Subject: Servo motor for compact machine axes

We make drives and motors for builders of packaging and assembly machines. To fill a gap in our range we need a synchronous servo motor with absolute position feedback, 30,000 a year.

It must give 3 Nm at standstill, 10.5 Nm for short peaks and 1.5 Nm at 6,000 rpm (940 W). No brake is needed. Our 400 V drive has a 600 V DC link and supplies 5 A continuously and 18 A at peak. Belts pull across the middle of the shaft end with up to 400 N, with 120 N along it, and the bearings should last 20,000 hours at full speed. The air reaches 40 °C and carries dust and splashes, so we ask for IP64.

The motor bolts from behind to existing machines: 80 j6 pilot, 3 mm high, four M6 bolts on a 100 mm circle, a 96 mm square frame, 120 mm over its corners. The shaft end is plain, 19 k6 × 40 mm, with an M6 centre thread. Allow 200 mm behind the mounting face, 100 mm from the shaft's axis to the top of the connectors, and 5.5 kg. Some customers have other mounting faces, and we want to change over to those late, on finished motors.

Our power cable has an M23 size 1 plug (1 U, 2 V, 3 earth, 6 W). Fitters must be able to turn its exit by hand through at least 270°. The signal cable has an RJ45 plug with 24 V and two data pairs. We need at least 500,000 steps a turn, and the feedback must be replaceable without disturbing winding or bearings.

Works cost should stay below €180. We have our own press, machining, moulding, winding, electronics and assembly shops, and suppliers for forgings and castings of every sort, sintered parts, profiles, sheet metal, plating and catalogue components.

## Design

### Three duties and a belt

The winding is sized by 3 Nm at standstill, the sheet steel by 6,000 rpm, and the magnetic circuit by 10.5 Nm. The belt's 400 N acts 20 mm ahead of the mounting face and sizes the bearings.

### A stator between four mounting bolts

The M6 bolts lie 50 mm from the axis and are tightened from behind, so their 12 mm washers come in to 44 mm. Each corner of the housing therefore has a channel of 7 mm radius, 43.9 mm from the axis at its nearest. An 82 mm bore leaves a wall of 2.9 mm there. A 90 mm stack would break into the channels.

Torque must then come from length. With a 52.5 mm bore and a 53 mm stack, 3 Nm needs a gap shear of T / (2πr²L) = 13 kPa, which is reasonable for an unventilated motor. The peak needs 46 kPa.

| Choice | Taken | Alternative, and why it loses |
|---|---|---|
| Middle housing | aluminium shell round the stack | Sheets cut to the 96 mm outline: 150 edges would form the outer wall and have to be sealed for IP64 |
| Making that shell | sawn extrusion | A casting: the section is constant, so the cost aim favours a saw cut over a pour for each piece |
| End castings | aluminium | Iron: about 0.85 kg of castings would gain 1.4 kg and take the motor to 6.0 kg |
| Winding | one coil on each of 12 teeth | Distributed coils: crossing end turns are longer; these stand only 7.5 mm out of the stack |
| Front end | flange screwed to a shield | One casting: another mounting face would mean opening the motor |
| Power outlet | swivelling elbow | Straight socket: 53 mm remain above its seat, less than a mating plug's length |

### Turns that suit the drive

Eight poles at 6,000 rpm give 400 Hz, hence 0.35 mm stator sheet. Each phase has four coils of 36 turns. The estimated hot flux linkage of 0.0825 Wb gives 1.5 × 4 × 0.0825 × √2 = 0.70 Nm/A, so 3 Nm takes 4.3 A. The peak takes about 15.7 A with saturation. Below about 32 turns the peak would exceed 18 A. At 6,000 rpm the winding generates about 255 V between lines, and a 600 V link can supply 600 / √2 = 424 V.

### Holding and staggering the magnets

A 6.5 g magnet at 23.6 mm radius pulls outward with 61 N at 6,000 rpm. Eight in a ring load the 0.25 mm glass band to 61 × 8 / (2π × 18 × 0.25) = 17 MPa. The running gap outside the band is 0.5 mm.

Twelve slots and eight poles cog every 15°, so the rotor has three packs, each turned 5° from the next. Its flux is steady, and 0.5 mm sheet is enough.

### Bearings in aluminium that grows

The bearings' middles are 100.5 mm apart, and the load is 36 mm ahead of the front one. That one carries 400 × 136.5 / 100.5 = 543 N, the rear one 143 N. With 120 N thrust and 100 N preload, the front 6204 sees 0.46 × 543 + 1.7 × 220 = 624 N. Against its 13.5 kN rating that gives about 28,000 hours. The rear 6202 sees 236 N against about 7.8 kN and lasts longer.

At 110 °C the front seat opens by 11 × 10⁻⁶ × 47 × 90 = 0.047 mm, more than its 0.02 mm interference. The ring is therefore bonded as well, and a shoulder and a retaining ring locate it. The rear bearing slides against a wave washer, and an O-ring keeps it from creeping. Only the front bearing has rubbing seals, because it closes the housing.

Bending in the shaft reaches 19 MPa, at the relief beside the front bearing (13.5 Nm on 19.4 mm). The retaining ring's groove has 17 MPa; even a notch factor of 4 makes that 69 MPa, against about 250 MPa for C45 in fatigue.

The stack is shrunk into the shell by 0.1 mm, which stays tight to about 125 °C. Compound in two 8 mm grooves takes over beyond that: 2π × 82 × 8 mm² × 5 MPa × 41 mm = 845 Nm.

### Feedback that comes off in one piece

An encoder without bearings would have to be aligned in the field. I take a 20-bit unit with its own bearings, on a plate inside the cap with its interface board. An Oldham coupling with 0.4 mm float joins it to the shaft. Four M4 screws release the whole module, and slack in the sensor leads lets it be unplugged.

### Outlet and leads

The bought M23 elbow turns 330° between stops, and a tolerance ring holds its setting. With its transit cap on, it stays within 47 mm of its swivel axis, so it never overhangs the 96 mm frame. Three phase leads and the earth lead drop through its foot. Each has a hairpin of slack beside the rear bearing's hub.

### Materials and processes at 30,000 a year

| Pieces | Material | Process, and what it asks |
|---|---|---|
| Flange, front and rear shields | A356 | gravity die casting: thick metal round the screws, draft, machined seats |
| Encoder cap | A380 | die casting: walls mostly 3 to 5 mm, draft |
| Stator shell | 6063-T6 | extrusion: one constant section, then bored |
| Stator sheets | M270-35A | stamping |
| Rotor sheets | M400-50A | stamping |
| End insulators | PA6-GF30 V0 | injection moulding; one shape for both ends |
| Shaft | C45 | turning, ground seats |
| Seal sleeve | stainless 420 | turning, hardening, grinding |
| Rotor end plates | stainless 303 | turning; they don't short the magnets |
| Encoder plate | DC01 | stamping, zinc plating |
| Interface board | FR4 | etched and populated |
| Protective cap | HDPE | injection moulding |

Bearings, magnets, encoder, coupling, connectors, seals and screws are bought.

### Assembly round a magnetised rotor

1. Bond and wind the stator, impregnate it, and shrink the shell on.
2. Build, band, magnetise and balance the rotor.
3. Press the front bearing, in its shield, onto the shaft, then the seal sleeve. The sleeve takes about 5 kN, too much to pass through a bearing's balls, so the shaft stands on its bare rear shoulder. The rear bearing follows.
4. Guide the stator over the rotor on a fixture.
5. Feed the leads through the rear shield, wire the elbow, lay in the slack and tighten four M5 × 80 tie screws.
6. Screw on the flange, which covers their heads, then plug on the encoder module and set its zero.

### Check against the request

| Target | Verdict |
|---|---|
| 3 / 10.5 Nm within 5 / 18 A | to be tested; calculated 4.3 / 15.7 A |
| 1.5 Nm at 6,000 rpm, 40 °C air | to be tested; estimated 104 W loss and 85 K rise |
| 400 N, 120 N, 20,000 h | fatigue life met, 28,000 h; grease life at 116 °C to be worked out, then tested |
| IP64 | to be tested |
| Flange, frame, shaft end | met: pilot 80 j6 × 3, four M6 on 100, 96 square, 120 over corners; 19 k6 × 40, M6 |
| 200 mm behind the face | met by the motor itself, 173 mm; room for the mated plugs to be checked: 35 mm behind the RJ45, 41 mm behind the M23 turned back; a longer RJ45 plug must be angled, the M23 turned aside |
| 100 mm to top of connectors | met, 87.4 mm |
| 5.5 kg | met, 4.6 kg, to be confirmed by weighing |
| Late change of mounting face | met; four screws, motor stays closed |
| M23 contacts, 270° exit | met, 330°; slips at 3 Nm, 71 N at the nose |
| RJ45, 24 V, two pairs | met; data protocol to be agreed with the drive |
| 500,000 steps | met, 1,048,576 |
| Replaceable feedback | met; zero must be set again |
| 30,000 a year | tooling suits it; winding rate to be tested |
| €180 | not costed; parts and shop times must be priced; served by the extruded shell, the shared insulator and bought connectors |

These weak spots stay open. At the shaft, IP64 rests on the bearing's own seal; the sleeve gives a track for an added lip seal, which isn't in the model yet and must go in if dust or water gets past. The bearings are estimated at 110 to 116 °C and the encoder is good to 120 °C, so that margin is thin: the encoder's own temperature has to be calculated, and a hotter-rated unit chosen if it exceeds that. The JST GH plugs beside it are rated to only 85 °C and must be replaced. The separate flange adds one fit between bearing and pilot, whose total run-out is still to be added up. The rotor sheets have their own strip, so the discs punched from the stator's bore are scrap.

design.py (build123d, millimetres) builds the pieces and their assembly, and ends with product, the parts list, where each made piece names the folder of its shop programs. Its other words: bodies: what moves as one, the first standing still; joins: how the copies of a body hold; joints: a tree, each at 0 in the pose drawn; holds_by: the pair that keeps a setting, or hand, or load; loose: taken away before the rest moves; stops: copies that meet at the end of a range; cables: drawn only; order: each copy with the way it comes from, and how far; show: about six seconds of the product at work; stands: false if it is held, hung or bolted down; mounted: what a wall, door or bench holds; yearly: how many are made in a year; spec: the ratings, loads, sizes and flows of such a product; drives: what moves each axis; tools: tool points with their payload. Part 1 of 2:

FILE: design.py
"""Synchronous servo motor: 96 mm frame, 8 poles, 3 Nm, with an absolute encoder.

Each piece has the shaft's axis as its Z and the connectors toward its +Y.
A size whose name ends in _Z is a distance behind the flange face.
"""

from math import cos, radians, sin, tan

from build123d import *


# Body section
FRAME = 96
HALF = FRAME / 2
LAND = 29  # half the width of a side, between two corner channels
CHANNEL_R = 7
EDGE_R = 1.5
DRAFT = 1
STOCK, CAP_STOCK = 1, 0.5  # on the machined faces of the gravity castings and of the die-cast cap
CAST_R, RIB_R = 2, 1.5  # inside corners of castings, and the roots of their ribs
LEAD = 0.5  # lead-in chamfers
PLAY, PILOT_PLAY = 0.03, 0.01  # mean play on the diameter: the spigots, H7/h6, and the flange on its dome, H7/j6, which centres the pilot
GLUE_DEPTH, GLUE_RAMP = 0.1, 1.5  # grooves that keep the retaining compound, good to 180 C, in a shrunk seat
SCREW_R = 48  # circle of the flange screws and the tie screws
FLANGE_SCREW_ANGLE, TIE_ANGLE = 60, 30
CLEAR = {3: 3.4, 4: 4.5, 5: 5.5, 6: 6.6}
PITCH = {3: 0.5, 4: 0.7, 5: 0.8, 6: 1}

# Flange, IM B5 FF100: pilot 80 j6 x 3, four M6 on a 100 circle, 120 over the corners
PILOT_D, PILOT_H = 80, 3
MOUNT_PCD, CORNER_D = 100, 120
FLANGE_FLAT = 20  # half the straight part of each side
RECESS_D = 74
PLATE_Z, FLANGE_Z = 9, 20
SINK_D, SINK_Z = 11, 6.5
DRAIN_W, DRAIN_DEPTH = 8, 1.5  # notch from each counterbore out to the edge
SPOT_D, SPOT_FACE = 12.4, 1  # under the mounting bolts' ISO 7089 washers
PANEL_W, PANEL_X, PANEL_Z = 35, 46.8, 10  # shallow panel on the left and right sides

# Front shield
SHELL_Z, REAR_Z = 40, 98
RIM_Z, RIM_STEP = 38, 0.4  # raised band along the seam with the shell
TIE_SEAT_Z, TIE_POCKET_R = 29, 5
DOME_Z, WEB = 7.5, 4
HUB_Z, HUB_D, HUB_BORE = 1, 47, 41
HUB_STEP_Z, HUB_STEP_D = 3.5, 52
LUG_R, LUG_W, LUG_Z, LUG_ANGLE = 28.5, 4, 4.5, 55
FRONT_BEARING = (20, 47, 14, 28.6)  # 6204: bore, outside, width, inner ring
FRONT_BEARING_Z = 9
FRONT_TIGHT, FRONT_GLUE_W = 0.02, 3  # 47 N7, and bonded, since the aluminium opens when hot
FRONT_HUB_D, FRONT_HUB_Z, DOME_ROOM_D, FRONT_ROOM_Z = 55, 27.5, 68, 24
BORE_RING = (49.5, 1.85, 1.75)  # DIN 472 47: groove diameter, groove width, ring
RIB = 2.5
ROOM_D = 78  # round the coil ends
FRONT_SPIGOT_D, SPIGOT_D, SPIGOT_H = 81, 82, 1.8
SHELL_SEAL = (83, 1, 1.5, 0.8)  # O-ring bore and cord, groove width and depth
DOWEL_D, DOWEL_L, DOWEL_IN, DOWEL_R, DOWEL_ANGLE = 3, 8, 5.5, 46.5, 250
DOWEL_TIGHT, DOWEL_SLIP_D, DOWEL_SLIP_DEPTH = 0.02, 3.3, 3
FLANGE_THREAD = 13

# Stator
SHEET, SHEETS = 0.35, 150  # thin, since the flux in it alternates at 400 Hz
ACTIVE = 53  # stacked to height within one sheet, 1.2 clear of the rear spigot
SHEET_PITCH = (ACTIVE - SHEET) / (SHEETS - 1)  # with the bonding varnish
ACTIVE_Z = SHELL_Z + 2
STATOR_Z = ACTIVE_Z + ACTIVE / 2
SHRINK, SHELL_GLUE_W, SHELL_GLUE_PITCH = 0.1, 8, 32  # tight up to 125 C, and bonded in two grooves
SWELL = 0.05  # the shrunk-in stack opens the shell's ends by this, so the shields' spigots are that much larger
SLOTS, STATOR_BORE = 12, 52.5
TOOTH_W, TOOTH_TIP, TOOTH_ROOT, SLOT_MOUTH, SLOT_R, MOUTH_R = 7.5, 27.5, 35.5, 2.5, 0.6, 0.3
PEG_D, PEG_H, PEG_R = 2, 2, 36.5
INSULATOR_D, INSULATOR_BORE, INSULATOR_T, INSULATOR_H, INSULATOR_TAB = 76.4, 52.9, 1.5, 8.5, 9
LINER, LINER_CUFF, LINER_LIP_R = 0.25, 3, 26.8  # paper, how far it stands out of the stack, and its edges in the slot's mouth
SADDLE_W = 1.2  # two ribs on each tooth carry the coil at the height of the cuff
WEDGE_EDGE, WEDGE_R = 4.4, 36.2  # its wings' edges from the middle of a tooth, and the end of its web
COIL_END, COIL_GAP = 4.5, 0.9  # the gap passes the winding needle
KEY_D, KEY_R = 4, 39.7  # pin from below, which clocks the stack by its notch
COIL_Z = ACTIVE_Z + ACTIVE + LINER_CUFF + COIL_END
SENSOR_R, SENSOR_ANGLE, SENSOR = 28.9, 180, (2.4, 6, 2)
BARRIER_T, BARRIER_W, BARRIER_H = 0.5, 12, 8  # paper between the sensor and the winding

# Rotor
POLES, PACKS, SKEW, ROTOR_SHEET, ROTOR_SHEETS = 8, 3, 5, 0.5, 108
ROTOR_D, BAND = 51, 0.25
ROTOR_FLAT, MAGNET_W, NOSE_H = 22, 16, 1
ROTOR_HOLE_D, ROTOR_HOLE_R = 4, 16.5
END_PLATE_T, END_PLATE_H, END_PLATE_BORE = 2.5, 5, 45
ROTOR_L = ROTOR_SHEETS * ROTOR_SHEET
ROTOR_Z = STATOR_Z - ROTOR_L / 2
PACK = ROTOR_L / PACKS
MAGNET_L = PACK - 0.2

# Shaft: end 19 k6 x 40 to IEC 60072; M6 centre hole after DIN 332, with a single cone
SHAFT_D, SHAFT_L, SHAFT_THREAD = 19, 40, 16
K6 = 0.01  # middle of the k6 field, and the step for other fine fits
TIGHT = 0.04  # press fits
COLLAR_D, SEAT_D, NECK_D, STUB_D = 26, 22, 20, 6
SHAFT_RING = (19, 1.3, 1.2)  # DIN 471 20: groove diameter, groove width, ring
STUB_FLAT, STUB_FLAT_FROM = 2.5, 0.8  # for the coupling's set screws: from the axis, and from the shoulder
SLEEVE_D = 25  # its face is the shoulder of the shaft end
COLLAR_Z = FRONT_BEARING_Z + FRONT_BEARING[2]
SEAT_Z = ROTOR_Z - END_PLATE_T
SEAT_END_Z = ROTOR_Z + ROTOR_L + END_PLATE_T + 1.5

# Rear shield
REAR_DRAFT, SHOULDER_Z = 3, 132
NECK_OD, CAP_Z = 83, 140
PAD_W, PAD_Y = 42, 47
POWER_Z = 117
LEAD_HOLE_D, LEAD_D, LEAD_R, LEAD_BUSH_L = 12, 2.2, 2.8, 8
REAR_BEARING = (15, 35, 11, 21.4)  # 6202
REAR_BEARING_Z, WAVE_H = 111, 2
CREEP_RING = (34.5, 1.5, 2, 1.2)  # keeps the sliding bearing from creeping: O-ring bore and cord, groove width and depth
CREEP_RING_Z = REAR_BEARING_Z + 3
REAR_HUB_D, REAR_HUB_Z, REAR_WALL_Z, REAR_BORE = 43, 109, 125, 27
REAR_RIBS, REAR_RIB_Z = (30, 150, 210, 270, 330), 116
EARTH_R, EARTH_Z, EARTH_BOSS, EARTH_LUG_ANGLE = 30, 115, 9, -85
GROMMET_R, GROMMET_HOLE, GROMMET_SEAT = 27.5, 7, 8.6  # the hole passes the sensor's plug
TIE_THREAD, FOOT_THREAD, CAP_THREAD, EARTH_THREAD = 12.5, 5.5, 8.5, 8.5
STUB_Z = REAR_BEARING_Z + REAR_BEARING[2] + 0.5

# Encoder module
CAP_SEAL = (64, 1.5, 2.1, 1.15)  # O-ring bore and cord, width and depth of its recess
CAP_FLANGE_Z, END_Z = 145, 173
CAP_FLANGE_D, CAP_D, CAP_DRAFT = 86, 70, 2
CAP_SCREW_R, CAP_SCREW_ANGLE, CAP_SEAT_Z = 37.5, 37.5, 142.5
FLUTE_R, FLUTE_W, SCREW_FLUTE_W = 33.3, 6, 8
HOOD_W, HOOD_Y, HOOD_Z, HOOD_R = 22, 52, 164.5, 3
CAP_SPIGOT_D, CAP_SPIGOT_H, CAP_BORE, CAP_WALL = 64, 4, 60, 3
JACK_W, JACK_H, JACK_L, JACK_Y, JACK_MOUTH = 16, 14, 13, 42.5, (11.9, 6.9)  # RJ45 socket to IEC 60603-7
POCKET_W, POCKET_H, POCKET_L = 12, 12, 4  # room for the leads under the socket
DUCT_D, DUCT_Z, DUCT_ANGLE, DUCT_L = 10, 149, 20, 12.5  # drilled from inside the cap up into the hood, behind the sealing face
CARRIER_Z, CARRIER_T, CARRIER_R, CARRIER_ANGLE = 143, 2, 25, 30
BOARD_Z, BOARD_T, BOARD_D, BOARD_R, BOARD_ANGLE = 165, 1.6, 56, 23.5, 90
BOSS_D, CARRIER_THREAD, BOARD_THREAD = 7, 7, 5.2
ENCODER_D, ENCODER_L, ENCODER_PILOT, ENCODER_R = 36, 14, 15, 13.5
COUPLING_D, COUPLING_L, COUPLING_HUB, TENON_W, TENON_H = 16, 18, 5, 4, 3
COUPLING_FLOAT, COUPLING_TIGHT, SET_SCREW_L = 0.4, 0.04, 5  # the slots stay tight on the tenons when hot
TENON_LEAD, SLOT_LEAD = 0.8, 0.6  # they draw the encoder's shaft into line from 10 degrees off
MARK_D, MARK_R, MARK_ANGLE = 3, 17, 270  # marks on shield and plate, to which the disc's slot and the encoder's tenon are turned
PANEL_SOCKET_R, PANEL_NOTCH_R, PANEL_NOTCH_W = 26.5, 24, 8  # the sensor's socket in the encoder plate
SOCKET_R, SOCKET_H, PLUG_H, WIRE_PITCH = 23, 4.2, 7.3, 1.25  # JST GH
SOCKETS = {"link": (120, 6), "encoder": (0, 4), "sensor": (SENSOR_ANGLE, 2)}  # angle, ways
BOARD_TOP_Z = BOARD_Z - BOARD_T

# Power connector, M23 x 1, size 1: heights from its foot, lengths from its swivel axis
ELBOW_ANGLE = -55
SWIVEL = [end - ELBOW_ANGLE for end in (-195, 135)]  # its stops, measured from pointing backward
FOOT_W, FOOT_H, FOOT_HOLES, FOOT_SEAT = 28, 8, 22.6, 3.5
NECK_H, BARREL_H, BARREL_D = 9, 26.3, 26.5
BACK_L, BARREL_L, NOSE_D, NOSE_L = 14.7, 24, 23, 42
FOOT_SEAL = (22, 1.5, 2, 1.15)  # O-ring bore and cord, groove width and depth
SWIVEL_D, SWIVEL_BORE, SWIVEL_END = 18, 12.5, 0.4
SWIVEL_SEAL, SWIVEL_SEAL_H = (15.5, 1.5, 2, 1.2), 7.2
SNAP_WIRE, SNAP_H = 1, 2.2
GRIP_W, GRIP_T, GRIP_DEPTH, GRIP_H, GRIP_WAVES, GRIP_PRELOAD = 2.5, 0.2, 0.6, 4.5, 24, 0.15  # tolerance ring on the neck
CREASE_X, CREASE_ANGLE = -13, 38  # the elbow's back runs out into its round neck along this slope
STOP_R, STOP_W, STOP_H, STOP_ARC = 10.8, 1.6, 1.3, 15
INSERT_D, INSERT_X, INSERT_L = 19, 16, 13
PIN_D, PIN_R, PIN_X, PIN_L, PIN_ANGLE = 2, 5.5, 12, 27, 210  # the angle is that of contact 1
RUN_OUT_D, RUN_OUT_L = 21.9, 3  # groove behind the thread
COVER_D, COVER_L, COVER_RIM_D, COVER_RIM_L, COVER_END, COVER_FLAT = 25.5, 21, 28.2, 5, 1.6, 13.5
COVER_PLAY, NUB, NUB_ARC = 0.25, 0.3, 14  # the cap's room round the thread, and how far its three nubs catch behind it


def polar(r, angle):
    return r * cos(radians(angle)), r * sin(radians(angle))


def circle_of(r, count, start=0):
    return [polar(r, start + k * 360 / count) for k in range(count)]


def slope(angle, length):
    return length * tan(radians(angle))


def level(z):
    return Plane.XY.offset(z)


def rounded(corners):
    """A face from (x, y, corner radius) points."""
    with BuildSketch() as face:
        Polygon(*[(x, y) for x, y, _ in corners], align=None)
        for radius in {r for _, _, r in corners if r}:
            fillet([face.vertices().sort_by_distance((x, y, 0))[0] for x, y, r in corners if r == radius], radius)
    return face.sketch


def half_section(points):
    """A face of (radius, z) points, to revolve about the axis; a third value rounds that corner."""
    with BuildSketch(Plane.XZ) as face:
        add(rounded([(*point, 0)[:3] for point in points]))
    return face.sketch


def body_outline(edge_r=EDGE_R, inset=0):
    """The square section with a channel at each corner for the mounting bolts."""
    with BuildSketch() as outline:
        Rectangle(FRAME - 2 * inset, 2 * (LAND - inset))
        Rectangle(2 * (LAND - inset), FRAME - 2 * inset)
        fillet([v for v in outline.vertices() if max(abs(v.X), abs(v.Y)) < LAND + 1], CHANNEL_R + inset)
        if edge_r:
            fillet([v for v in outline.vertices() if max(abs(v.X), abs(v.Y)) > HALF - 1], edge_r)
    return outline.sketch


def tapped_hole(d, thread):
    """A blind thread from z = 0 toward +Z, with its tap drill's run-out and point."""
    core, floor = (d - PITCH[d]) / 2, thread + 2 * PITCH[d]
    with BuildPart() as hole:
        revolve(half_section([(0, 0), (d / 2, 0), (d / 2, thread), (core, thread), (core, floor), (0, floor + slope(20, core))]))
    return hole.part


def glue_groove(r, z, width):
    """A shallow groove about z in a bore of radius r, as (radius, z) from the back forward."""
    return [(r, z + width / 2 + GLUE_RAMP), (r + GLUE_DEPTH, z + width / 2), (r + GLUE_DEPTH, z - width / 2), (r, z - width / 2 - GLUE_RAMP)]


FLIP = Rot(180, 0, 0)
FLANGE_SCREWS = circle_of(SCREW_R, 4, FLANGE_SCREW_ANGLE)
TIE_SCREWS = circle_of(SCREW_R, 4, TIE_ANGLE)
MOUNT_HOLES = circle_of(MOUNT_PCD / 2, 4, 45)
DOWEL, CAP_DOWEL = polar(DOWEL_R, DOWEL_ANGLE), polar(CAP_SCREW_R, DOWEL_ANGLE)
DOWEL_SEAT_D = DOWEL_D - DOWEL_TIGHT
LEADS = circle_of(LEAD_R, 4)
CAP_SCREW_ANGLES = [CAP_SCREW_ANGLE, 180 - CAP_SCREW_ANGLE, 180 + CAP_SCREW_ANGLE, -CAP_SCREW_ANGLE]
CAP_SCREWS = [polar(CAP_SCREW_R, angle) for angle in CAP_SCREW_ANGLES]
FOOT_SCREWS = [(i * FOOT_HOLES / 2, j * FOOT_HOLES / 2) for i in (-1, 1) for j in (-1, 1)]
CARRIER_SCREWS = circle_of(CARRIER_R, 3, CARRIER_ANGLE)
BOARD_SCREWS = circle_of(BOARD_R, 3, BOARD_ANGLE)
ENCODER_SCREWS = circle_of(ENCODER_R, 3, 90)
EARTH = polar(EARTH_R, REAR_RIBS[0])
GROMMET = polar(GROMMET_R, SENSOR_ANGLE)
MARK = polar(MARK_R, MARK_ANGLE)
SEAL_R = SHELL_SEAL[0] / 2 + SHELL_SEAL[1] / 2

# Turned faces, as (radius, z) in the order that the tool meets them
FLANGE_FACE = [(PILOT_D / 2 - LEAD, -PILOT_H), (PILOT_D / 2, LEAD - PILOT_H), (PILOT_D / 2, 0), (CORNER_D / 2 + 1, 0)]
FLANGE_BORE = [(RECESS_D / 2 + LEAD, FLANGE_Z), (RECESS_D / 2, FLANGE_Z - LEAD), (RECESS_D / 2, -PILOT_H)]
DOME_R = (RECESS_D - PILOT_PLAY) / 2
DOME = [(DOME_R - 1, DOME_Z), (DOME_R, DOME_Z + 1), (DOME_R, FLANGE_Z), (CORNER_D / 2, FLANGE_Z)]
HUB_MOUTH = [(HUB_BORE / 2 + LEAD, HUB_Z), (HUB_BORE / 2, HUB_Z + LEAD), (HUB_BORE / 2, FRONT_BEARING_Z + 3)]
FRONT_SEAT_R = (FRONT_BEARING[1] - FRONT_TIGHT) / 2
REAR_SEAT_R, REAR_SEAT_Z = (REAR_BEARING[1] + PLAY) / 2, REAR_BEARING_Z + REAR_BEARING[2] + WAVE_H  # G7, so that the bearing slides
NECK_SEAT_R, NECK_SEAT_Z, CAP_TIP_Z = CAP_SPIGOT_D / 2, CAP_Z - CAP_SPIGOT_H - 1, CAP_Z - CAP_SPIGOT_H
FRONT_SEAT = [(FRONT_SEAT_R + LEAD, FRONT_HUB_Z), (FRONT_SEAT_R, FRONT_HUB_Z - LEAD), *glue_groove(FRONT_SEAT_R, FRONT_BEARING_Z + FRONT_BEARING[2] / 2, FRONT_GLUE_W),
              (FRONT_SEAT_R, FRONT_BEARING_Z), (HUB_BORE / 2 - 1, FRONT_BEARING_Z)]
REAR_SEAT = [(REAR_SEAT_R + LEAD, REAR_HUB_Z), (REAR_SEAT_R, REAR_HUB_Z + LEAD), (REAR_SEAT_R, REAR_SEAT_Z), (REAR_BORE / 2 - 1, REAR_SEAT_Z)]
CAP_SEAL_R, CAP_SEAL_Z = NECK_SEAT_R + CAP_SEAL[2], CAP_Z - CAP_SEAL[3]
NECK_SEAT = [(CAP_SEAL_R + 0.3, CAP_Z), (CAP_SEAL_R, CAP_Z - 0.3), (CAP_SEAL_R, CAP_SEAL_Z), (NECK_SEAT_R + 0.3, CAP_SEAL_Z),
             (NECK_SEAT_R, CAP_SEAL_Z - 0.3), (NECK_SEAT_R, NECK_SEAT_Z), (NECK_SEAT_R - 2, NECK_SEAT_Z)]
CARRIER_SEAT = [(CAP_BORE / 2 + LEAD, CAP_TIP_Z), (CAP_BORE / 2, CAP_TIP_Z + LEAD), (CAP_BORE / 2, CARRIER_Z), (CARRIER_R - BOSS_D, CARRIER_Z)]


def spigot(d, face_z, height):
    """A spigot that stands on a face: toward +Z if its height is positive."""
    r, tip = d / 2, face_z + height
    return [(r - LEAD, tip), (r, tip - LEAD * height / abs(height)), (r, face_z), (CORNER_D / 2, face_z)]


FRONT_SPIGOT = spigot(FRONT_SPIGOT_D + SWELL - PLAY, SHELL_Z, SPIGOT_H)
REAR_SPIGOT = spigot(SPIGOT_D + SWELL - PLAY, REAR_Z, -SPIGOT_H)
CAP_SPIGOT = spigot(CAP_SPIGOT_D - PLAY, CAP_Z, -CAP_SPIGOT_H)


def outside_cut(path, inner_r, beyond_z):
    """What turning takes off an end: the face from inner_r outward, then the path."""
    return half_section([(inner_r, beyond_z), (inner_r, path[0][1]), *path, (path[-1][0], beyond_z)])


def inside_cut(path, outer_r, beyond_z):
    """What boring takes out: the face from outer_r inward, then the path."""
    return half_section([(0, beyond_z), (outer_r, beyond_z), (outer_r, path[0][1]), *path, (0, path[-1][1])])


def side_panels(z, length):
    """The two side panels, which open toward the seam between flange and front shield."""
    with BuildPart() as panels:
        with BuildSketch(level(z + length)):
            with PolarLocations(PANEL_X + 3, 2):
                Rectangle(6 + 2 * slope(DRAFT, abs(length)), PANEL_W)
        extrude(amount=-length, taper=DRAFT)
    return panels.part


def flange_casting():
    corner = polar(CORNER_D / 2, 45)
    bore = RECESS_D / 2 - STOCK
    with BuildPart() as casting:
        with BuildSketch(level(-STOCK)):
            with BuildLine():
                for x, y in ((1, 0), (0, 1), (-1, 0), (0, -1)):
                    ends = [(x * HALF - y * k * FLANGE_FLAT, y * HALF + x * k * FLANGE_FLAT) for k in (-1, 1)]
                    Line(*ends)
                    for k, end in zip((-1, 1), ends):
                        TangentArc(end, ((x - y * k) * corner[0], (y + x * k) * corner[1]), tangent=(-y * k, x * k))
            make_face()
        extrude(amount=FLANGE_Z + 2 * STOCK, taper=DRAFT)
        # Corner channels
        with BuildSketch(level(FLANGE_Z + STOCK)):
            with GridLocations(2 * (LAND + 20), 2 * (LAND + 20), 2, 2):
                RectangleRounded(39.4, 39.4, CHANNEL_R)
        extrude(amount=PLATE_Z - FLANGE_Z - STOCK, taper=2 * DRAFT, mode=Mode.SUBTRACT)
        add(side_panels(PANEL_Z, FLANGE_Z + STOCK - PANEL_Z), mode=Mode.SUBTRACT)
        # Pilot ring and bore
        revolve(half_section([(0, -PILOT_H - STOCK), (PILOT_D / 2 + STOCK, -PILOT_H - STOCK), (PILOT_D / 2 + STOCK + 0.1, -STOCK), (0, -STOCK)]))
        revolve(half_section([(0, -PILOT_H - 2), (bore, -PILOT_H - 2), (bore - 0.4, -STOCK), (bore, FLANGE_Z + 2), (0, FLANGE_Z + 2)]), mode=Mode.SUBTRACT)
    return casting.part


def make_flange():
    with BuildPart() as flange:
        add(flange_casting())
        revolve(outside_cut(FLANGE_FACE, 0, -PILOT_H - 2), mode=Mode.SUBTRACT)
        revolve(inside_cut(FLANGE_BORE, CORNER_D / 2, FLANGE_Z + 2), mode=Mode.SUBTRACT)
        with Locations(Plane.XY.reverse()):
            with Locations([(x, -y) for x, y in MOUNT_HOLES]):
                CounterSinkHole(CLEAR[6] / 2, CLEAR[6] / 2 + 0.3, PLATE_Z + 0.5, 90)
            with Locations([(x, -y) for x, y in FLANGE_SCREWS]):
                CounterBoreHole(CLEAR[5] / 2, SINK_D / 2, SINK_Z)
        with BuildSketch():
            with PolarLocations(0, 4):
                with Locations(FLANGE_SCREWS[0]):
                    Rectangle(DRAIN_W, SINK_D, align=(Align.CENTER, Align.MIN))
        extrude(amount=DRAIN_DEPTH, mode=Mode.SUBTRACT)
        with Locations(level(FLANGE_Z)):
            with Locations(MOUNT_HOLES):
                Hole(SPOT_D / 2, FLANGE_Z - PLATE_Z + SPOT_FACE)
            with Locations(DOWEL):
                Hole(DOWEL_SLIP_D / 2, DOWEL_SLIP_DEPTH)
    return flange.part


def ribs(angles, inner_r, outer_r, root_z, top_z):
    """Radial ribs that grow from a shield's wall at root_z."""
    with BuildPart() as part:
        with BuildSketch(level(root_z)):
            with Locations([Pos(*polar((inner_r + outer_r) / 2, angle)) * Rot(0, 0, angle) for angle in angles]):
                Rectangle(outer_r - inner_r, RIB + 2 * slope(1.5, abs(top_z - root_z)))
        extrude(amount=top_z - root_z, taper=1.5)
    return part.part


def front_shield_casting():
    face, back, floor = FLANGE_Z - STOCK, SHELL_Z + STOCK, DOME_Z + WEB
    top = SHELL_Z + SPIGOT_H + STOCK
    mouth, seat = HUB_BORE / 2 - STOCK, FRONT_SEAT_R - STOCK
    with BuildPart() as casting:
        extrude(level(back) * body_outline(), amount=RIM_Z - back, taper=DRAFT)
        extrude(level(RIM_Z) * body_outline(inset=RIM_STEP), amount=face - RIM_Z, taper=DRAFT)
        # Open pockets for the heads of the tie screws
        with BuildSketch(level(face - 1)):
            with PolarLocations(0, 4):
                with Locations((TIE_SCREWS[0][0] - TIE_POCKET_R - 0.3, TIE_SCREWS[0][1] - TIE_POCKET_R - 0.3)):
                    RectangleRounded(20, 20, TIE_POCKET_R - 2, align=(Align.MIN, Align.MIN))
        extrude(amount=TIE_SEAT_Z - face + 1, taper=1.5, mode=Mode.SUBTRACT)
        add(side_panels(TIE_SEAT_Z + 1, face - 2 - TIE_SEAT_Z), mode=Mode.SUBTRACT)
        # Hub, dome and spigot
        revolve(half_section([
            (0, HUB_Z - STOCK), (HUB_D / 2, HUB_Z - STOCK), (HUB_D / 2 + 0.2, HUB_STEP_Z), (HUB_STEP_D / 2, HUB_STEP_Z),
            (HUB_STEP_D / 2 + 0.2, DOME_Z), (RECESS_D / 2 + STOCK - 0.1, DOME_Z), (RECESS_D / 2 + STOCK + 0.2, face),
            (FRONT_SPIGOT_D / 2 + STOCK + 0.1, face), (FRONT_SPIGOT_D / 2 + STOCK + 0.1, back), (FRONT_SPIGOT_D / 2 + STOCK, top), (0, top)]))
        with BuildSketch(level(DOME_Z)):
            with PolarLocations(LUG_R - 2, 4, LUG_ANGLE):
                RectangleRounded(4, LUG_W, 1)
        extrude(amount=LUG_Z - DOME_Z, taper=3)
        # Cored bore, and the ribbed room for the coil ends
        revolve(half_section([
            (0, -1), (mouth, -1), (mouth - 0.4, FRONT_BEARING_Z + STOCK), (seat - 0.5, FRONT_BEARING_Z + STOCK, CAST_R),
            (seat, FRONT_HUB_Z + STOCK), (FRONT_HUB_D / 2, FRONT_HUB_Z + STOCK), (FRONT_HUB_D / 2 + 0.7, floor, CAST_R),
            (DOME_ROOM_D / 2 - 0.5, floor, CAST_R), (DOME_ROOM_D / 2, FRONT_ROOM_Z), (ROOM_D / 2 - 0.4, FRONT_ROOM_Z, CAST_R),
            (ROOM_D / 2 + 0.1, top + 1), (0, top + 1)]), mode=Mode.SUBTRACT)
        add(ribs(range(0, 360, 45), FRONT_HUB_D / 2 - 1, DOME_ROOM_D / 2 + 1, floor - 1, FRONT_ROOM_Z - 2))
        fillet(casting.edges(Select.NEW), RIB_R)
    return casting.part


def seal_groove(face_z, into):
    """The O-ring's groove in a shield's face"""
    width, depth = SHELL_SEAL[2:]
    return half_section([(SEAL_R + i * width / 2, face_z + j * into * depth) for i, j in ((-1, 0), (1, 0), (1, 1), (-1, 1))])


def make_front_shield():
    groove_d, groove_w, _ = BORE_RING
    with BuildPart() as shield:
        add(front_shield_casting())
        revolve(outside_cut(DOME, DOME[0][0] - 1, DOME_Z - 0.1), mode=Mode.SUBTRACT)
        revolve(inside_cut(HUB_MOUTH, HUB_STEP_D / 2, -2), mode=Mode.SUBTRACT)
        revolve(outside_cut(FRONT_SPIGOT, 0, SHELL_Z + 4), mode=Mode.SUBTRACT)
        revolve(inside_cut(FRONT_SEAT, FRONT_HUB_D / 2 + 1, FRONT_HUB_Z + 2), mode=Mode.SUBTRACT)
        with Locations(level(COLLAR_Z + groove_w / 2)):
            Cylinder(groove_d / 2, groove_w, mode=Mode.SUBTRACT)
        revolve(seal_groove(SHELL_Z, -1), mode=Mode.SUBTRACT)
        with Locations([(x, y, SHELL_Z) for x, y in TIE_SCREWS]):
            Hole(CLEAR[5] / 2, SHELL_Z - TIE_SEAT_Z + 1)
        with Locations([(*DOWEL, z) for z in (FLANGE_Z, SHELL_Z)]):
            Hole(DOWEL_SEAT_D / 2, DOWEL_IN + 1)
        thread = tapped_hole(5, FLANGE_THREAD)
        with Locations([(x, y, FLANGE_Z) for x, y in FLANGE_SCREWS]):
            add(thread, mode=Mode.SUBTRACT)
    return shield.part


def rear_shield_casting():
    front, tip, end = REAR_Z - STOCK, REAR_Z - SPIGOT_H - STOCK, CAP_Z + STOCK
    seat, floor = REAR_SEAT_R - STOCK, REAR_SEAT_Z - STOCK
    wall_back = REAR_WALL_Z + WEB
    with BuildPart() as casting:
        extrude(level(front) * body_outline(0), amount=SHOULDER_Z - front, taper=REAR_DRAFT)
        corners = [e for e in casting.edges() if abs(e.center().Z - (front + SHOULDER_Z) / 2) < 1 and max(abs(e.center().X), abs(e.center().Y)) > HALF - 3]
        fillet(corners, EDGE_R + 0.5)
        fillet(casting.edges().group_by(Axis.Z)[-1], EDGE_R)
        # Spigot and round neck
        revolve(half_section([
            (0, tip), (SPIGOT_D / 2 + STOCK, tip), (SPIGOT_D / 2 + STOCK + 0.1, front), (NECK_OD / 2 + 0.25, SHOULDER_Z - 4),
            (NECK_OD / 2, end), (0, end)]))
        # Pad for the power connector
        with BuildSketch(level(front)):
            with Locations((0, PAD_Y + STOCK + slope(DRAFT, SHOULDER_Z - front))):
                Rectangle(PAD_W + 0.8, 6, align=(Align.CENTER, Align.MAX))
        extrude(amount=SHOULDER_Z - front - 0.5, taper=DRAFT)
        # Room for the coil ends and leads, bearing hub, and room for the coupling
        revolve(half_section([
            (0, tip - 1), (ROOM_D / 2 + 0.1, tip - 1), (ROOM_D / 2 - 0.7, REAR_WALL_Z, CAST_R),
            (REAR_HUB_D / 2 + 0.5, REAR_WALL_Z, CAST_R), (REAR_HUB_D / 2, REAR_HUB_Z - STOCK), (seat, REAR_HUB_Z - STOCK),
            (seat - 0.5, floor, CAST_R), (REAR_BORE / 2, floor), (REAR_BORE / 2 + 0.3, wall_back),
            (CAP_SPIGOT_D / 2 - STOCK - 0.5, wall_back, CAST_R), (CAP_SPIGOT_D / 2 - STOCK, end + 1), (0, end + 1)]), mode=Mode.SUBTRACT)
        add(ribs(REAR_RIBS, REAR_HUB_D / 2 - 1, ROOM_D / 2 + 1, REAR_WALL_Z + 1, REAR_RIB_Z))
        fillet(casting.edges(Select.NEW), RIB_R)
        with Locations((*EARTH, EARTH_Z)):
            Cone(EARTH_BOSS / 2, EARTH_BOSS / 2 + 0.4, REAR_WALL_Z + 1 - EARTH_Z, align=(Align.CENTER, Align.CENTER, Align.MIN))
    return casting.part


PAD = Plane((0, PAD_Y, POWER_Z), x_dir=(0, 0, 1), z_dir=(0, 1, 0))


def make_rear_shield():
    with BuildPart() as shield:
        add(rear_shield_casting())
        revolve(outside_cut(REAR_SPIGOT, 0, REAR_Z - 4), mode=Mode.SUBTRACT)
        revolve(inside_cut(REAR_SEAT, REAR_HUB_D / 2 + 1, REAR_HUB_Z - 2), mode=Mode.SUBTRACT)
        revolve(inside_cut(NECK_SEAT, HALF, CAP_Z + 2), mode=Mode.SUBTRACT)
        revolve(seal_groove(REAR_Z, 1), mode=Mode.SUBTRACT)
        with Locations(level(CREEP_RING_Z)):
            Cylinder(REAR_SEAT_R + CREEP_RING[3], CREEP_RING[2], mode=Mode.SUBTRACT)
        with Locations(Pos(*MARK, REAR_WALL_Z + WEB) * FLIP):
            Cone(MARK_D / 2, 0, MARK_D / 2, align=(Align.CENTER, Align.CENTER, Align.MIN), mode=Mode.SUBTRACT)
        with Locations((*DOWEL, REAR_Z), (*CAP_DOWEL, CAP_Z)):
            Hole(DOWEL_SEAT_D / 2, DOWEL_IN + 1)
        with Locations((*GROMMET, REAR_WALL_Z)):
            Hole(GROMMET_HOLE / 2, WEB + 1)
        with Locations((*GROMMET, CAP_Z)):
            Hole(GROMMET_SEAT / 2, CAP_Z - REAR_WALL_Z - WEB)
        with Locations([(x, y, REAR_Z) for x, y in TIE_SCREWS]):
            add(tapped_hole(5, TIE_THREAD), mode=Mode.SUBTRACT)
        with Locations((*EARTH, EARTH_Z)):
            add(tapped_hole(4, EARTH_THREAD), mode=Mode.SUBTRACT)
        with Locations([Pos(x, y, CAP_Z) * FLIP for x, y in CAP_SCREWS]):
            add(tapped_hole(4, CAP_THREAD), mode=Mode.SUBTRACT)
        # Connector seat
        with BuildSketch(PAD):
            Rectangle(2 * (POWER_Z - REAR_Z) + 2, FRAME)
        extrude(amount=3, mode=Mode.SUBTRACT)
        with Locations(PAD):
            Hole(LEAD_HOLE_D / 2, PAD_Y - ROOM_D / 2 + 3)
            with Locations([Pos(x, y) * FLIP for x, y in FOOT_SCREWS]):
                add(tapped_hole(3, FOOT_THREAD), mode=Mode.SUBTRACT)
    return shield.part


def jack_pocket(play=0):
    """The drafted seat of the signal socket in the hood."""
    with BuildPart() as pocket:
        with BuildSketch(level(HOOD_Z)):
            with Locations((0, JACK_Y)):
                RectangleRounded(JACK_W - play, JACK_H - play, 1.2)
        extrude(amount=-JACK_L, taper=2.5)
    return pocket.part


def lead_pocket():
    """Room under the signal socket for its leads; it opens into the duct"""
    with BuildPart() as pocket:
        with BuildSketch(level(HOOD_Z - JACK_L)):
            with Locations((0, JACK_Y)):
                RectangleRounded(POCKET_W, POCKET_H, 1.2)
        extrude(amount=-POCKET_L, taper=CAP_DRAFT)
    return pocket.part


def encoder_cap_casting():
    face, tip, floor = CAP_Z - CAP_STOCK, CAP_TIP_Z - CAP_STOCK, END_Z - CAP_WALL
    length = END_Z - CAP_FLANGE_Z
    with BuildPart() as casting:
        with BuildSketch(level(CAP_FLANGE_Z)):
            Circle(CAP_D / 2)
        extrude(amount=length, taper=CAP_DRAFT)
        fillet(casting.edges().group_by(Axis.Z)[-1], 1)
        # Flutes: the wide ones pass the screws' heads and their key
        with BuildSketch(level(END_Z + 1)):
            for angles, width in ((CAP_SCREW_ANGLES, SCREW_FLUTE_W), ((0, 180, 270), FLUTE_W)):
                with Locations([Pos(*polar(FLUTE_R + 4, angle)) * Rot(0, 0, angle) for angle in angles]):
                    RectangleRounded(8 + 2 * slope(CAP_DRAFT, length), width + 2 * slope(CAP_DRAFT, length), 2.5)
        extrude(amount=-length - 2, taper=CAP_DRAFT, mode=Mode.SUBTRACT)
        # Flange and spigot, with a sunk seat for each screw
        revolve(half_section([
            (0, tip), (CAP_SPIGOT_D / 2 + CAP_STOCK, tip), (CAP_SPIGOT_D / 2 + CAP_STOCK + 0.1, face), (CAP_FLANGE_D / 2 - 0.2, face),
            (CAP_FLANGE_D / 2, CAP_FLANGE_Z), (0, CAP_FLANGE_Z)]))
        with BuildSketch(level(CAP_FLANGE_Z)):
            with Locations([Pos(*polar(CAP_SCREW_R + 4, angle)) * Rot(0, 0, angle) for angle in CAP_SCREW_ANGLES]):
                SlotCenterToCenter(8, SCREW_FLUTE_W - 0.2)
        extrude(amount=CAP_SEAT_Z - CAP_FLANGE_Z, taper=3, mode=Mode.SUBTRACT)
        # Hood of the signal socket
        with BuildSketch(level(CAP_FLANGE_Z)):
            with Locations((0, HOOD_Y)):
                RectangleRounded(HOOD_W, HOOD_Y - CAP_BORE / 2 + 4, HOOD_R, align=(Align.CENTER, Align.MAX))
        extrude(amount=HOOD_Z - CAP_FLANGE_Z, taper=DRAFT)
        add(jack_pocket(), mode=Mode.SUBTRACT)
        # Inside: room, pocket for the socket's leads, bosses for the encoder plate and the board
        revolve(half_section([
            (0, tip - 1), (CAP_BORE / 2 - 0.3, tip - 1), (CAP_BORE / 2 - 1, floor, CAST_R), (0, floor)]), mode=Mode.SUBTRACT)
        add(lead_pocket(), mode=Mode.SUBTRACT)
        with BuildSketch(level(floor + 1)):
            with PolarLocations(CARRIER_R + 1.5, 3, CARRIER_ANGLE):
                RectangleRounded(BOSS_D + 3, BOSS_D + 1, 3)
        extrude(amount=CARRIER_Z - CAP_STOCK - floor - 1, taper=DRAFT)
        fillet(casting.edges(Select.NEW), 1)
        with Locations([(x, y, BOARD_Z) for x, y in BOARD_SCREWS]):
            Cone(BOSS_D / 2, BOSS_D / 2 + 0.3, floor + 1 - BOARD_Z, align=(Align.CENTER, Align.CENTER, Align.MIN))
        fillet(casting.edges(Select.NEW).filter_by(lambda edge: edge.center().Z < floor + 0.1), 0.6)
    return casting.part


DUCT = Plane((0, CAP_BORE / 2, DUCT_Z), z_dir=(0, *polar(1, DUCT_ANGLE)))


def make_encoder_cap():
    with BuildPart() as cap:
        add(encoder_cap_casting())
        revolve(outside_cut(CAP_SPIGOT, 0, CAP_Z - 5), mode=Mode.SUBTRACT)
        revolve(inside_cut(CARRIER_SEAT, CAP_BORE / 2 + 1, CAP_Z - 5), mode=Mode.SUBTRACT)
        with Locations(DUCT):
            Cylinder(DUCT_D / 2, 2 * DUCT_L, mode=Mode.SUBTRACT)
        with Locations([(x, y, CAP_Z) for x, y in CAP_SCREWS]):
            Hole(CLEAR[4] / 2, CAP_FLANGE_Z - CAP_Z)
        with Locations((*CAP_DOWEL, CAP_Z)):
            Hole(DOWEL_SLIP_D / 2, DOWEL_SLIP_DEPTH)
        with Locations([(x, y, CARRIER_Z) for x, y in CARRIER_SCREWS]):
            add(tapped_hole(3, CARRIER_THREAD), mode=Mode.SUBTRACT)
        with Locations([(x, y, BOARD_Z) for x, y in BOARD_SCREWS]):
            add(tapped_hole(3, BOARD_THREAD), mode=Mode.SUBTRACT)
    return cap.part


HALF_SLOT = radians(180 / SLOTS)


def from_tooth(along, across):
    """A point of the slot that lies on the X axis, measured along and across the tooth beside it."""
    return along * cos(HALF_SLOT) + across * sin(HALF_SLOT), along * sin(HALF_SLOT) - across * cos(HALF_SLOT)


def on_tip(inset, y):
    """The point at y on the line that lies inset behind the tooth's tip."""
    tip = TOOTH_TIP + inset
    return from_tooth(tip, (tip * sin(HALF_SLOT) - y) / cos(HALF_SLOT))


def slot_corners(inset=0):
    """One side of that slot, from the tooth's tip to the slot's floor."""
    tip, root, flank = TOOTH_TIP + inset, TOOTH_ROOT - inset, TOOTH_W / 2 + inset
    return [on_tip(inset, SLOT_MOUTH / 2 - inset), from_tooth(tip, flank), from_tooth(root, flank), (root / cos(HALF_SLOT), 0)]


def slot_outline():
    """The slot as (x, y, corner radius), open to the bore."""
    mouth, *corners, floor = slot_corners()
    side = [(STATOR_BORE / 2 - 1, SLOT_MOUTH / 2, 0), (*mouth, MOUTH_R), *[(*corner, SLOT_R) for corner in corners]]
    return [*side, (*floor, SLOT_R), *[(x, -y, r) for x, y, r in reversed(side)]][::-1]


SHELL_GLUE_Z = [STATOR_Z + side * SHELL_GLUE_PITCH / 2 for side in (1, -1)]
SHELL_BORE = [(SPIGOT_D / 2 + 0.3, REAR_Z), (SPIGOT_D / 2, REAR_Z - LEAD), *[p for z in SHELL_GLUE_Z for p in glue_groove(SPIGOT_D / 2, z, SHELL_GLUE_W)],
              (SPIGOT_D / 2, ACTIVE_Z), (FRONT_SPIGOT_D / 2, ACTIVE_Z), (FRONT_SPIGOT_D / 2, SHELL_Z + 0.3), (FRONT_SPIGOT_D / 2 + 0.3, SHELL_Z)]
KEY = Plane((0, -KEY_R, STATOR_Z), z_dir=(0, -1, 0))


def make_stator_shell():
    """An extrusion. The stack is shrunk in against the step in its bore, and bonded, so that it holds when the shell is hot."""
    with BuildPart() as shell:
        with BuildSketch(level(SHELL_Z)):
            add(body_outline())
            with Locations(TIE_SCREWS + FLANGE_SCREWS):  # the second four keep the walls even
                Circle(CLEAR[5] / 2, mode=Mode.SUBTRACT)
        extrude(amount=REAR_Z - SHELL_Z)
        revolve(half_section([(0, REAR_Z), *SHELL_BORE, (0, SHELL_Z)]), mode=Mode.SUBTRACT)
        with Locations([(*DOWEL, z) for z in (SHELL_Z, REAR_Z)]):
            Hole(DOWEL_SLIP_D / 2, DOWEL_SLIP_DEPTH)
        with Locations(KEY):
            Hole((KEY_D - DOWEL_TIGHT) / 2, HALF - KEY_R + 1)
    return shell.part


STATOR_D = SPIGOT_D + SHRINK
PEGS = circle_of(PEG_R, 4)
KEY_NOTCH = [(i * (KEY_D + TIGHT) / 2, -r, 0.3) for i, r in ((-1, KEY_R - 0.4), (-1, STATOR_D / 2 + 0.4), (1, STATOR_D / 2 + 0.4), (1, KEY_R - 0.4))]


def make_stator_lamination():
    slot, notch = rounded(slot_outline()), rounded(KEY_NOTCH)
    with BuildPart() as lamination:
        with BuildSketch():
            Circle(STATOR_D / 2)
            Circle(STATOR_BORE / 2, mode=Mode.SUBTRACT)
            with PolarLocations(0, SLOTS, 180 / SLOTS):
                add(slot, mode=Mode.SUBTRACT)
            with Locations(PEGS):
                Circle(PEG_D / 2 + 0.1, mode=Mode.SUBTRACT)
            add(notch, mode=Mode.SUBTRACT)
        extrude(amount=SHEET)
    return lamination.part


def make_end_insulator():
    slot = rounded(slot_outline())
    rise = INSULATOR_H - INSULATOR_T
    with BuildPart() as insulator:
        with BuildSketch():
            Circle(INSULATOR_D / 2)
            Circle(INSULATOR_BORE / 2, mode=Mode.SUBTRACT)
            with PolarLocations(0, SLOTS, 180 / SLOTS):
                add(slot, mode=Mode.SUBTRACT)
        extrude(amount=INSULATOR_T)
        # An outer and an inner cheek on each tooth keep its coil in place
        with BuildSketch(level(INSULATOR_T)):
            with PolarLocations(TOOTH_ROOT + 0.7, SLOTS):
                Rectangle(1.2, INSULATOR_TAB + 4)
            with PolarLocations(TOOTH_TIP - 0.52, SLOTS):
                Rectangle(1, INSULATOR_TAB)
        extrude(amount=rise, taper=0.7)
        with BuildSketch(level(INSULATOR_T)):
            with PolarLocations((TOOTH_TIP + TOOTH_ROOT) / 2, SLOTS):
                with GridLocations(0, TOOTH_W - SADDLE_W, 1, 2):
                    Rectangle(TOOTH_ROOT - TOOTH_TIP + 1, SADDLE_W)
        extrude(amount=LINER_CUFF - INSULATOR_T, taper=DRAFT)
        with Locations(PEGS):
            Cylinder(PEG_D / 2, PEG_H, align=(Align.CENTER, Align.CENTER, Align.MAX))
    return insulator.part


LINER_L = ACTIVE + 2 * LINER_CUFF
COIL_L = LINER_L + 2 * COIL_END


def liner_corners(inset):
    """One face of the liner as (x, y, corner radius), from one free edge in the slot's mouth to the other."""
    mouth, *corners, floor = slot_corners(inset)
    side = [(LINER_LIP_R, mouth[1], 0), (*mouth, MOUTH_R + inset), *[(*corner, SLOT_R - inset) for corner in corners]]
    return [*side, (*floor, SLOT_R - inset), *[(x, -y, r) for x, y, r in reversed(side)]]


def make_slot_liner():
    """It covers the tooth tips too, and is folded round them into the mouth."""
    with BuildPart() as liner:
        extrude(rounded(liner_corners(0)[::-1] + liner_corners(LINER)), amount=LINER_L, dir=(0, 0, 1))
    return liner.part


def make_slot_wedge():
    """Paper folded to a T: its wings shut the slot under the coils, and its doubled web parts the two phases."""
    side = [from_tooth(TOOTH_TIP + LINER, WEDGE_EDGE), from_tooth(TOOTH_TIP + 2 * LINER, WEDGE_EDGE), on_tip(2 * LINER, LINER), (WEDGE_R, LINER)]
    with BuildPart() as wedge:
        with BuildSketch():
            Polygon(on_tip(LINER, 0), *[(x, -y) for x, y in side], *reversed(side), align=None)
        extrude(amount=COIL_L / 2, both=True)
    return wedge.part


def make_coil():
    """Wound round the tooth that lies on the X axis; it fills its half of each slot but for the needle's way."""
    inner, outer = TOOTH_TIP + 2 * LINER + 0.05, TOOTH_ROOT - LINER - 0.2
    with BuildPart() as coil:
        for x in (inner, outer):
            with BuildSketch(Plane.YZ.offset(x)):
                RectangleRounded(2 * (slope(180 / SLOTS, x) - COIL_GAP), COIL_L, COIL_END)
        loft()
        Box(FRAME, TOOTH_W + 2 * LINER, LINER_L, mode=Mode.SUBTRACT)
    return coil.part


def make_temperature_sensor():
    with BuildPart() as sensor:
        Box(*SENSOR, align=(Align.CENTER, Align.CENTER, Align.MIN))
        fillet(sensor.edges().filter_by(Axis.Y), 0.6)
    return sensor.part


def make_sensor_barrier():
    """Its floor lies under the sensor, and its wall keeps the jumpers off the sensor's leads."""
    with BuildPart() as barrier:
        Box(SENSOR[0], BARRIER_W, BARRIER_T, align=(Align.CENTER, Align.CENTER, Align.MIN))
        with Locations((SENSOR[0] / 2, 0)):
            Box(BARRIER_T, BARRIER_W, BARRIER_H, align=(Align.MIN, Align.CENTER, Align.MIN))
    return barrier.part


def rotor_outline():
    """Eight flats for the magnets with a nose between each two, as (x, y, corner radius)."""
    half = MAGNET_W / 2 + 0.1
    pole = [(ROTOR_FLAT + NOSE_H, -half), (ROTOR_FLAT, -half), (ROTOR_FLAT, half), (ROTOR_FLAT + NOSE_H, half)]
    return [(x * c - y * s, x * s + y * c, 0.25) for c, s in circle_of(1, POLES) for x, y in pole]


ROTOR_HOLES = circle_of(ROTOR_HOLE_R, POLES)
ROTOR_BORE = SEAT_D - TIGHT


def make_rotor_lamination():
    outline = rounded(rotor_outline())
    with BuildPart() as lamination:
        with BuildSketch():
            add(outline)
            Circle(ROTOR_BORE / 2, mode=Mode.SUBTRACT)
            with Locations(ROTOR_HOLES):
                Circle(ROTOR_HOLE_D / 2, mode=Mode.SUBTRACT)
        extrude(amount=ROTOR_SHEET)
    return lamination.part


def make_magnet():
    with BuildPart() as magnet:
        with BuildSketch() as loaf:
            Circle(ROTOR_D / 2)
            with Locations((ROTOR_FLAT, 0)):
                Rectangle(10, MAGNET_W, align=(Align.MIN, Align.CENTER), mode=Mode.INTERSECT)
            chamfer(loaf.vertices().group_by(Axis.X)[0], 0.3)
        extrude(amount=MAGNET_L / 2, both=True)
    return magnet.part


END_PLATE_INSIDE = [(END_PLATE_BORE / 2 + LEAD, END_PLATE_H), (END_PLATE_BORE / 2, END_PLATE_H - LEAD), (END_PLATE_BORE / 2, END_PLATE_T),
                    (ROTOR_BORE / 2 + LEAD, END_PLATE_T), (ROTOR_BORE / 2, END_PLATE_T - LEAD), (ROTOR_BORE / 2, 0)]


def make_rotor_end_plate():
    """L section; its rim takes the band's edge. The balancing cuts differ on each rotor and are left out"""
    with BuildPart() as plate:
        revolve(half_section([*END_PLATE_INSIDE, (ROTOR_D / 2, 0), (ROTOR_D / 2, END_PLATE_H - LEAD), (ROTOR_D / 2 - LEAD, END_PLATE_H)]))
    return plate.part

def ring(bore, outside, width):
    with BuildPart() as part:
        with BuildSketch():
            Circle(outside / 2)
            Circle(bore / 2, mode=Mode.SUBTRACT)
        extrude(amount=width)
    return part.part


BAND_LAP = 4


def make_band():
    return ring(ROTOR_D, ROTOR_D + 2 * BAND, ROTOR_L + 2 * BAND_LAP)


# Ground seats of the shaft: diameter, from, to
SHAFT_END = (SHAFT_D + K6, -SHAFT_L, 0)
FRONT_JOURNAL = (FRONT_BEARING[0] + K6, 0, COLLAR_Z)
REAR_JOURNAL = (REAR_BEARING[0] + K6, REAR_BEARING_Z, STUB_Z)
STUB = (STUB_D - K6, STUB_Z, STUB_Z + COUPLING_HUB - 0.3)
RELIEF_W, RELIEF_DEPTH = 1.1, 0.3
SHAFT_GROOVE_Z = FRONT_BEARING_Z - SHAFT_RING[1]


def shaft_steps(extra=0):
    """The shaft as (diameter, from, to, chamfer); extra is the grinding stock on a diameter."""
    ground = lambda seat, edge: (seat[0] + extra, *seat[1:], edge)
    return [ground(SHAFT_END, 1), ground(FRONT_JOURNAL, 0.3), (COLLAR_D, COLLAR_Z, SEAT_Z, 0.3), (SEAT_D, SEAT_Z, SEAT_END_Z, 1),
            (NECK_D, SEAT_END_Z, REAR_BEARING_Z, 0.3), ground(REAR_JOURNAL, 0.4), ground(STUB, 0.4)]


SHAFT_RELIEFS = [(SHAFT_END, -RELIEF_W), (FRONT_JOURNAL, COLLAR_Z - RELIEF_W), (REAR_JOURNAL, REAR_BEARING_Z), (STUB, STUB_Z)]
CENTRE_D = 8


def make_shaft():
    points = [(0, -SHAFT_L)]
    for d, start, end, edge in shaft_steps():
        r = d / 2
        points += [(r - edge, start), (r, start + edge), (r, end)] if start <= COLLAR_Z else [(r, start), (r, end - edge), (r - edge, end)]
    with BuildPart() as shaft:
        revolve(half_section([*points, (0, STUB[2])]))
        for seat, z in SHAFT_RELIEFS:
            with Locations(level(z)):
                add(ring(seat[0] - 2 * RELIEF_DEPTH, seat[0] + 0.1, RELIEF_W), mode=Mode.SUBTRACT)
        with Locations(level(SHAFT_GROOVE_Z)):
            add(ring(SHAFT_RING[0], COLLAR_D, SHAFT_RING[1]), mode=Mode.SUBTRACT)
        with Locations((-STUB_FLAT, 0, STUB_Z + STUB_FLAT_FROM)):
            Box(STUB_D, STUB_D, COUPLING_HUB, align=(Align.MAX, Align.CENTER, Align.MIN), mode=Mode.SUBTRACT)
        with Locations(level(-SHAFT_L)):
            add(tapped_hole(6, SHAFT_THREAD), mode=Mode.SUBTRACT)
            Cone(CENTRE_D / 2, 0, CENTRE_D / 2 / tan(radians(30)), align=(Align.CENTER, Align.CENTER, Align.MIN), mode=Mode.SUBTRACT)
    return shaft.part


SLEEVE_L = FRONT_BEARING_Z - SHAFT_RING[2]
SLEEVE_BORE = FRONT_JOURNAL[0] - TIGHT


def make_seal_sleeve():
    """The shoulder that a pulley stops on, and the hardened track for the optional shaft seal."""
    with BuildPart() as sleeve:
        add(ring(SLEEVE_BORE, SLEEVE_D, SLEEVE_L))
        chamfer(sleeve.edges().filter_by(GeomType.CIRCLE), 0.3)
    return sleeve.part


def make_encoder_plate():
    with BuildPart() as plate:
        with BuildSketch():
            Circle(CAP_BORE / 2 - 0.05)
            Circle(ENCODER_PILOT / 2 + 0.05, mode=Mode.SUBTRACT)
            with Locations(CARRIER_SCREWS + ENCODER_SCREWS):
                Circle(CLEAR[3] / 2, mode=Mode.SUBTRACT)
            with Locations(MARK):
                Circle(MARK_D / 2, mode=Mode.SUBTRACT)
            with PolarLocations(PANEL_NOTCH_R + 4, 1, SENSOR_ANGLE):
                SlotCenterToCenter(8, PANEL_NOTCH_W, mode=Mode.SUBTRACT)
        extrude(amount=CARRIER_T)
    return plate.part


BOARD_NOTCH_D = BOSS_D + 3


def make_interface_board():
    with BuildPart() as board:
        with BuildSketch():
            Circle(BOARD_D / 2)
            with PolarLocations(CARRIER_R + 0.5, 3, CARRIER_ANGLE):
                Circle(BOARD_NOTCH_D / 2, mode=Mode.SUBTRACT)
            with Locations(BOARD_SCREWS):
                Circle(1.6, mode=Mode.SUBTRACT)
        extrude(amount=BOARD_T)
    return board.part


COVER_GRIPS = (90, 210, 330)
COVER_FLUTES = [group + k * 12.5 for group in COVER_GRIPS for k in range(-3, 4)]


def make_protective_cap():
    """Its closed end lies on z = 0. Three ramped nubs snap in behind the M23 thread; the skirt bends between them and isn't stretched."""
    bore, nub = NOSE_D / 2 + COVER_PLAY, NOSE_D / 2 - NUB
    catch = half_section([(bore + 0.2, COVER_L), (bore, COVER_L - 0.1), (nub, COVER_L - 1.5), (nub, COVER_L - 2.2),
                          (bore - 0.05, COVER_L - RUN_OUT_L - 0.2), (bore + 0.2, COVER_L - RUN_OUT_L - 0.2)])
    with BuildPart() as cap:
        revolve(half_section([
            (0, 0), (COVER_RIM_D / 2 - 0.1, 0, 0.8), (COVER_RIM_D / 2, COVER_RIM_L), (COVER_D / 2 + 0.15, COVER_RIM_L),
            (COVER_D / 2 - 0.05, COVER_L), (bore + 0.05, COVER_L), (bore - 0.15, COVER_END, 0.6), (0, COVER_END)]))
        for angle in COVER_GRIPS:
            revolve(Rot(0, 0, angle - NUB_ARC / 2) * catch, revolution_arc=NUB_ARC)
        # Three groups of flutes on the rim, with a flat between each two
        with Locations([(*polar(COVER_RIM_D / 2 + 0.1, angle), -0.5) for angle in COVER_FLUTES]):
            Cone(0.9, 0.7, COVER_RIM_L + 1, align=(Align.CENTER, Align.CENTER, Align.MIN), mode=Mode.SUBTRACT)
        with BuildSketch(level(-0.5)):
            with PolarLocations(COVER_FLAT + 1, 3, COVER_GRIPS[0] + 60):
                Rectangle(2 + 2 * slope(DRAFT, COVER_RIM_L), 10)
        extrude(amount=COVER_RIM_L + 1, taper=DRAFT, mode=Mode.SUBTRACT)
    return cap.part


# Bought parts

def stop_section(angle, play=0):
    inner, outer, floor = STOP_R - STOP_W / 2 - play, STOP_R + STOP_W / 2 + play, NECK_H - STOP_H - play
    return Rot(0, 0, angle) * half_section([(inner, floor), (outer, floor), (outer, NECK_H + 1), (inner, NECK_H + 1)])


def make_connector_foot():
    bore, cord, width, depth = FOOT_SEAL
    with BuildPart() as foot:
        with BuildSketch():
            RectangleRounded(FOOT_W, FOOT_W, 2.8)
        extrude(amount=FOOT_H)
        revolve(half_section([(0, 0), (20, 0), (20, FOOT_SEAT), (FOOT_W / 2 + 0.8, FOOT_H), (0, FOOT_H)]), mode=Mode.INTERSECT)
        Cylinder(BARREL_D / 2 - 1, NECK_H, align=(Align.CENTER, Align.CENTER, Align.MIN))
        with Locations([(x, y, FOOT_SEAT) for x, y in FOOT_SCREWS]):
            Cylinder(3.3, NECK_H, align=(Align.CENTER, Align.CENTER, Align.MIN), mode=Mode.SUBTRACT)
            Hole(CLEAR[3] / 2)
        with Locations(level(NECK_H)):
            CounterSinkHole(SWIVEL_D / 2 + PLAY, SWIVEL_D / 2 + LEAD, counter_sink_angle=60)
        with Locations(level(SNAP_H - SNAP_WIRE / 2)):
            add(ring(SWIVEL_D, SWIVEL_D + 2.2 * SNAP_WIRE, SNAP_WIRE), mode=Mode.SUBTRACT)
        add(ring(bore + cord - width, bore + cord + width, depth), mode=Mode.SUBTRACT)
        # The groove's ends stop the swivel
        revolve(stop_section(ELBOW_ANGLE + SWIVEL[0] - STOP_ARC / 2, 0.1), revolution_arc=SWIVEL[1] - SWIVEL[0] + STOP_ARC, mode=Mode.SUBTRACT)
    return foot.part


def elbow_seam():
    """All that lies under the stepped mitre between the connector's neck and its barrel."""
    with BuildPart() as below:
        with BuildSketch(Plane.XZ):
            Polygon((-17, -1), (14, -1), (14, BARREL_H - 14), (-5, BARREL_H + 5), (-8, BARREL_H + 5), (-17, BARREL_H + 13.5), align=None)
        extrude(amount=BARREL_D, both=True)
    return below.part


def elbow_plan(half_width):
    """The elbow from above: round toward the barrel, drawn out toward its back."""
    with BuildSketch() as plan:
        Ellipse(BACK_L, half_width)
        split(bisect_by=Plane.YZ, keep=Keep.BOTTOM)
        with BuildLine():
            ThreePointArc((0, -half_width), (half_width, 0), (0, half_width))
            Line((0, half_width), (0, -half_width))
        make_face()
    return plan.sketch


def elbow_room():
    with BuildPart() as room:
        with BuildSketch(Plane.YZ.offset(-7)):
            with Locations((0, BARREL_H)):
                Circle(INSERT_D / 2)
        extrude(amount=NOSE_L + 8)
        revolve(half_section([(0, 0), (SWIVEL_BORE / 2, 0), (SWIVEL_BORE / 2, NECK_H + 2), (INSERT_D / 2 - 1, NECK_H + 5), (INSERT_D / 2 - 1, BARREL_H), (0, BARREL_H)]))
    return room.part


def neck_relief():
    """What is taken off the neck under the crease, down to the round of the foot's collar."""
    with BuildPart() as relief:
        with BuildSketch(Plane.XZ):
            Polygon((CREASE_X, NECK_H), (BACK_L, NECK_H), (BACK_L, NECK_H + slope(CREASE_ANGLE, BACK_L - CREASE_X)), align=None)
        extrude(amount=BARREL_D, both=True)
        Cylinder(BARREL_D / 2 - 1, 4 * BARREL_H, mode=Mode.SUBTRACT)
    return relief.part


def make_connector_neck():
    with BuildPart() as neck:
        extrude(level(NECK_H) * elbow_plan(BARREL_D / 2 - 0.3), amount=BARREL_H + 5, dir=(0, 0, 1))
        add(elbow_seam(), mode=Mode.INTERSECT)
        add(neck_relief(), mode=Mode.SUBTRACT)
        revolve(half_section([(0, SWIVEL_END), (SWIVEL_D / 2 - 0.6, SWIVEL_END), (SWIVEL_D / 2, SWIVEL_END + 1), (SWIVEL_D / 2, NECK_H), (0, NECK_H)]))
        for height, width, depth in ((SNAP_H, SNAP_WIRE + 0.1, SNAP_WIRE / 2), (GRIP_H, GRIP_W + 0.1, GRIP_DEPTH), (SWIVEL_SEAL_H, *SWIVEL_SEAL[2:])):
            with Locations(level(height - width / 2)):
                add(ring(SWIVEL_D - 2 * depth, SWIVEL_D + 1, width), mode=Mode.SUBTRACT)
        revolve(stop_section(-STOP_ARC / 2), revolution_arc=STOP_ARC)
        with Locations((-BACK_L - 0.3, 0, NECK_H + 0.1)):
            Box(3, 6, 2.2, align=(Align.MIN, Align.CENTER, Align.MIN))
        add(elbow_room(), mode=Mode.SUBTRACT)
    return neck.part
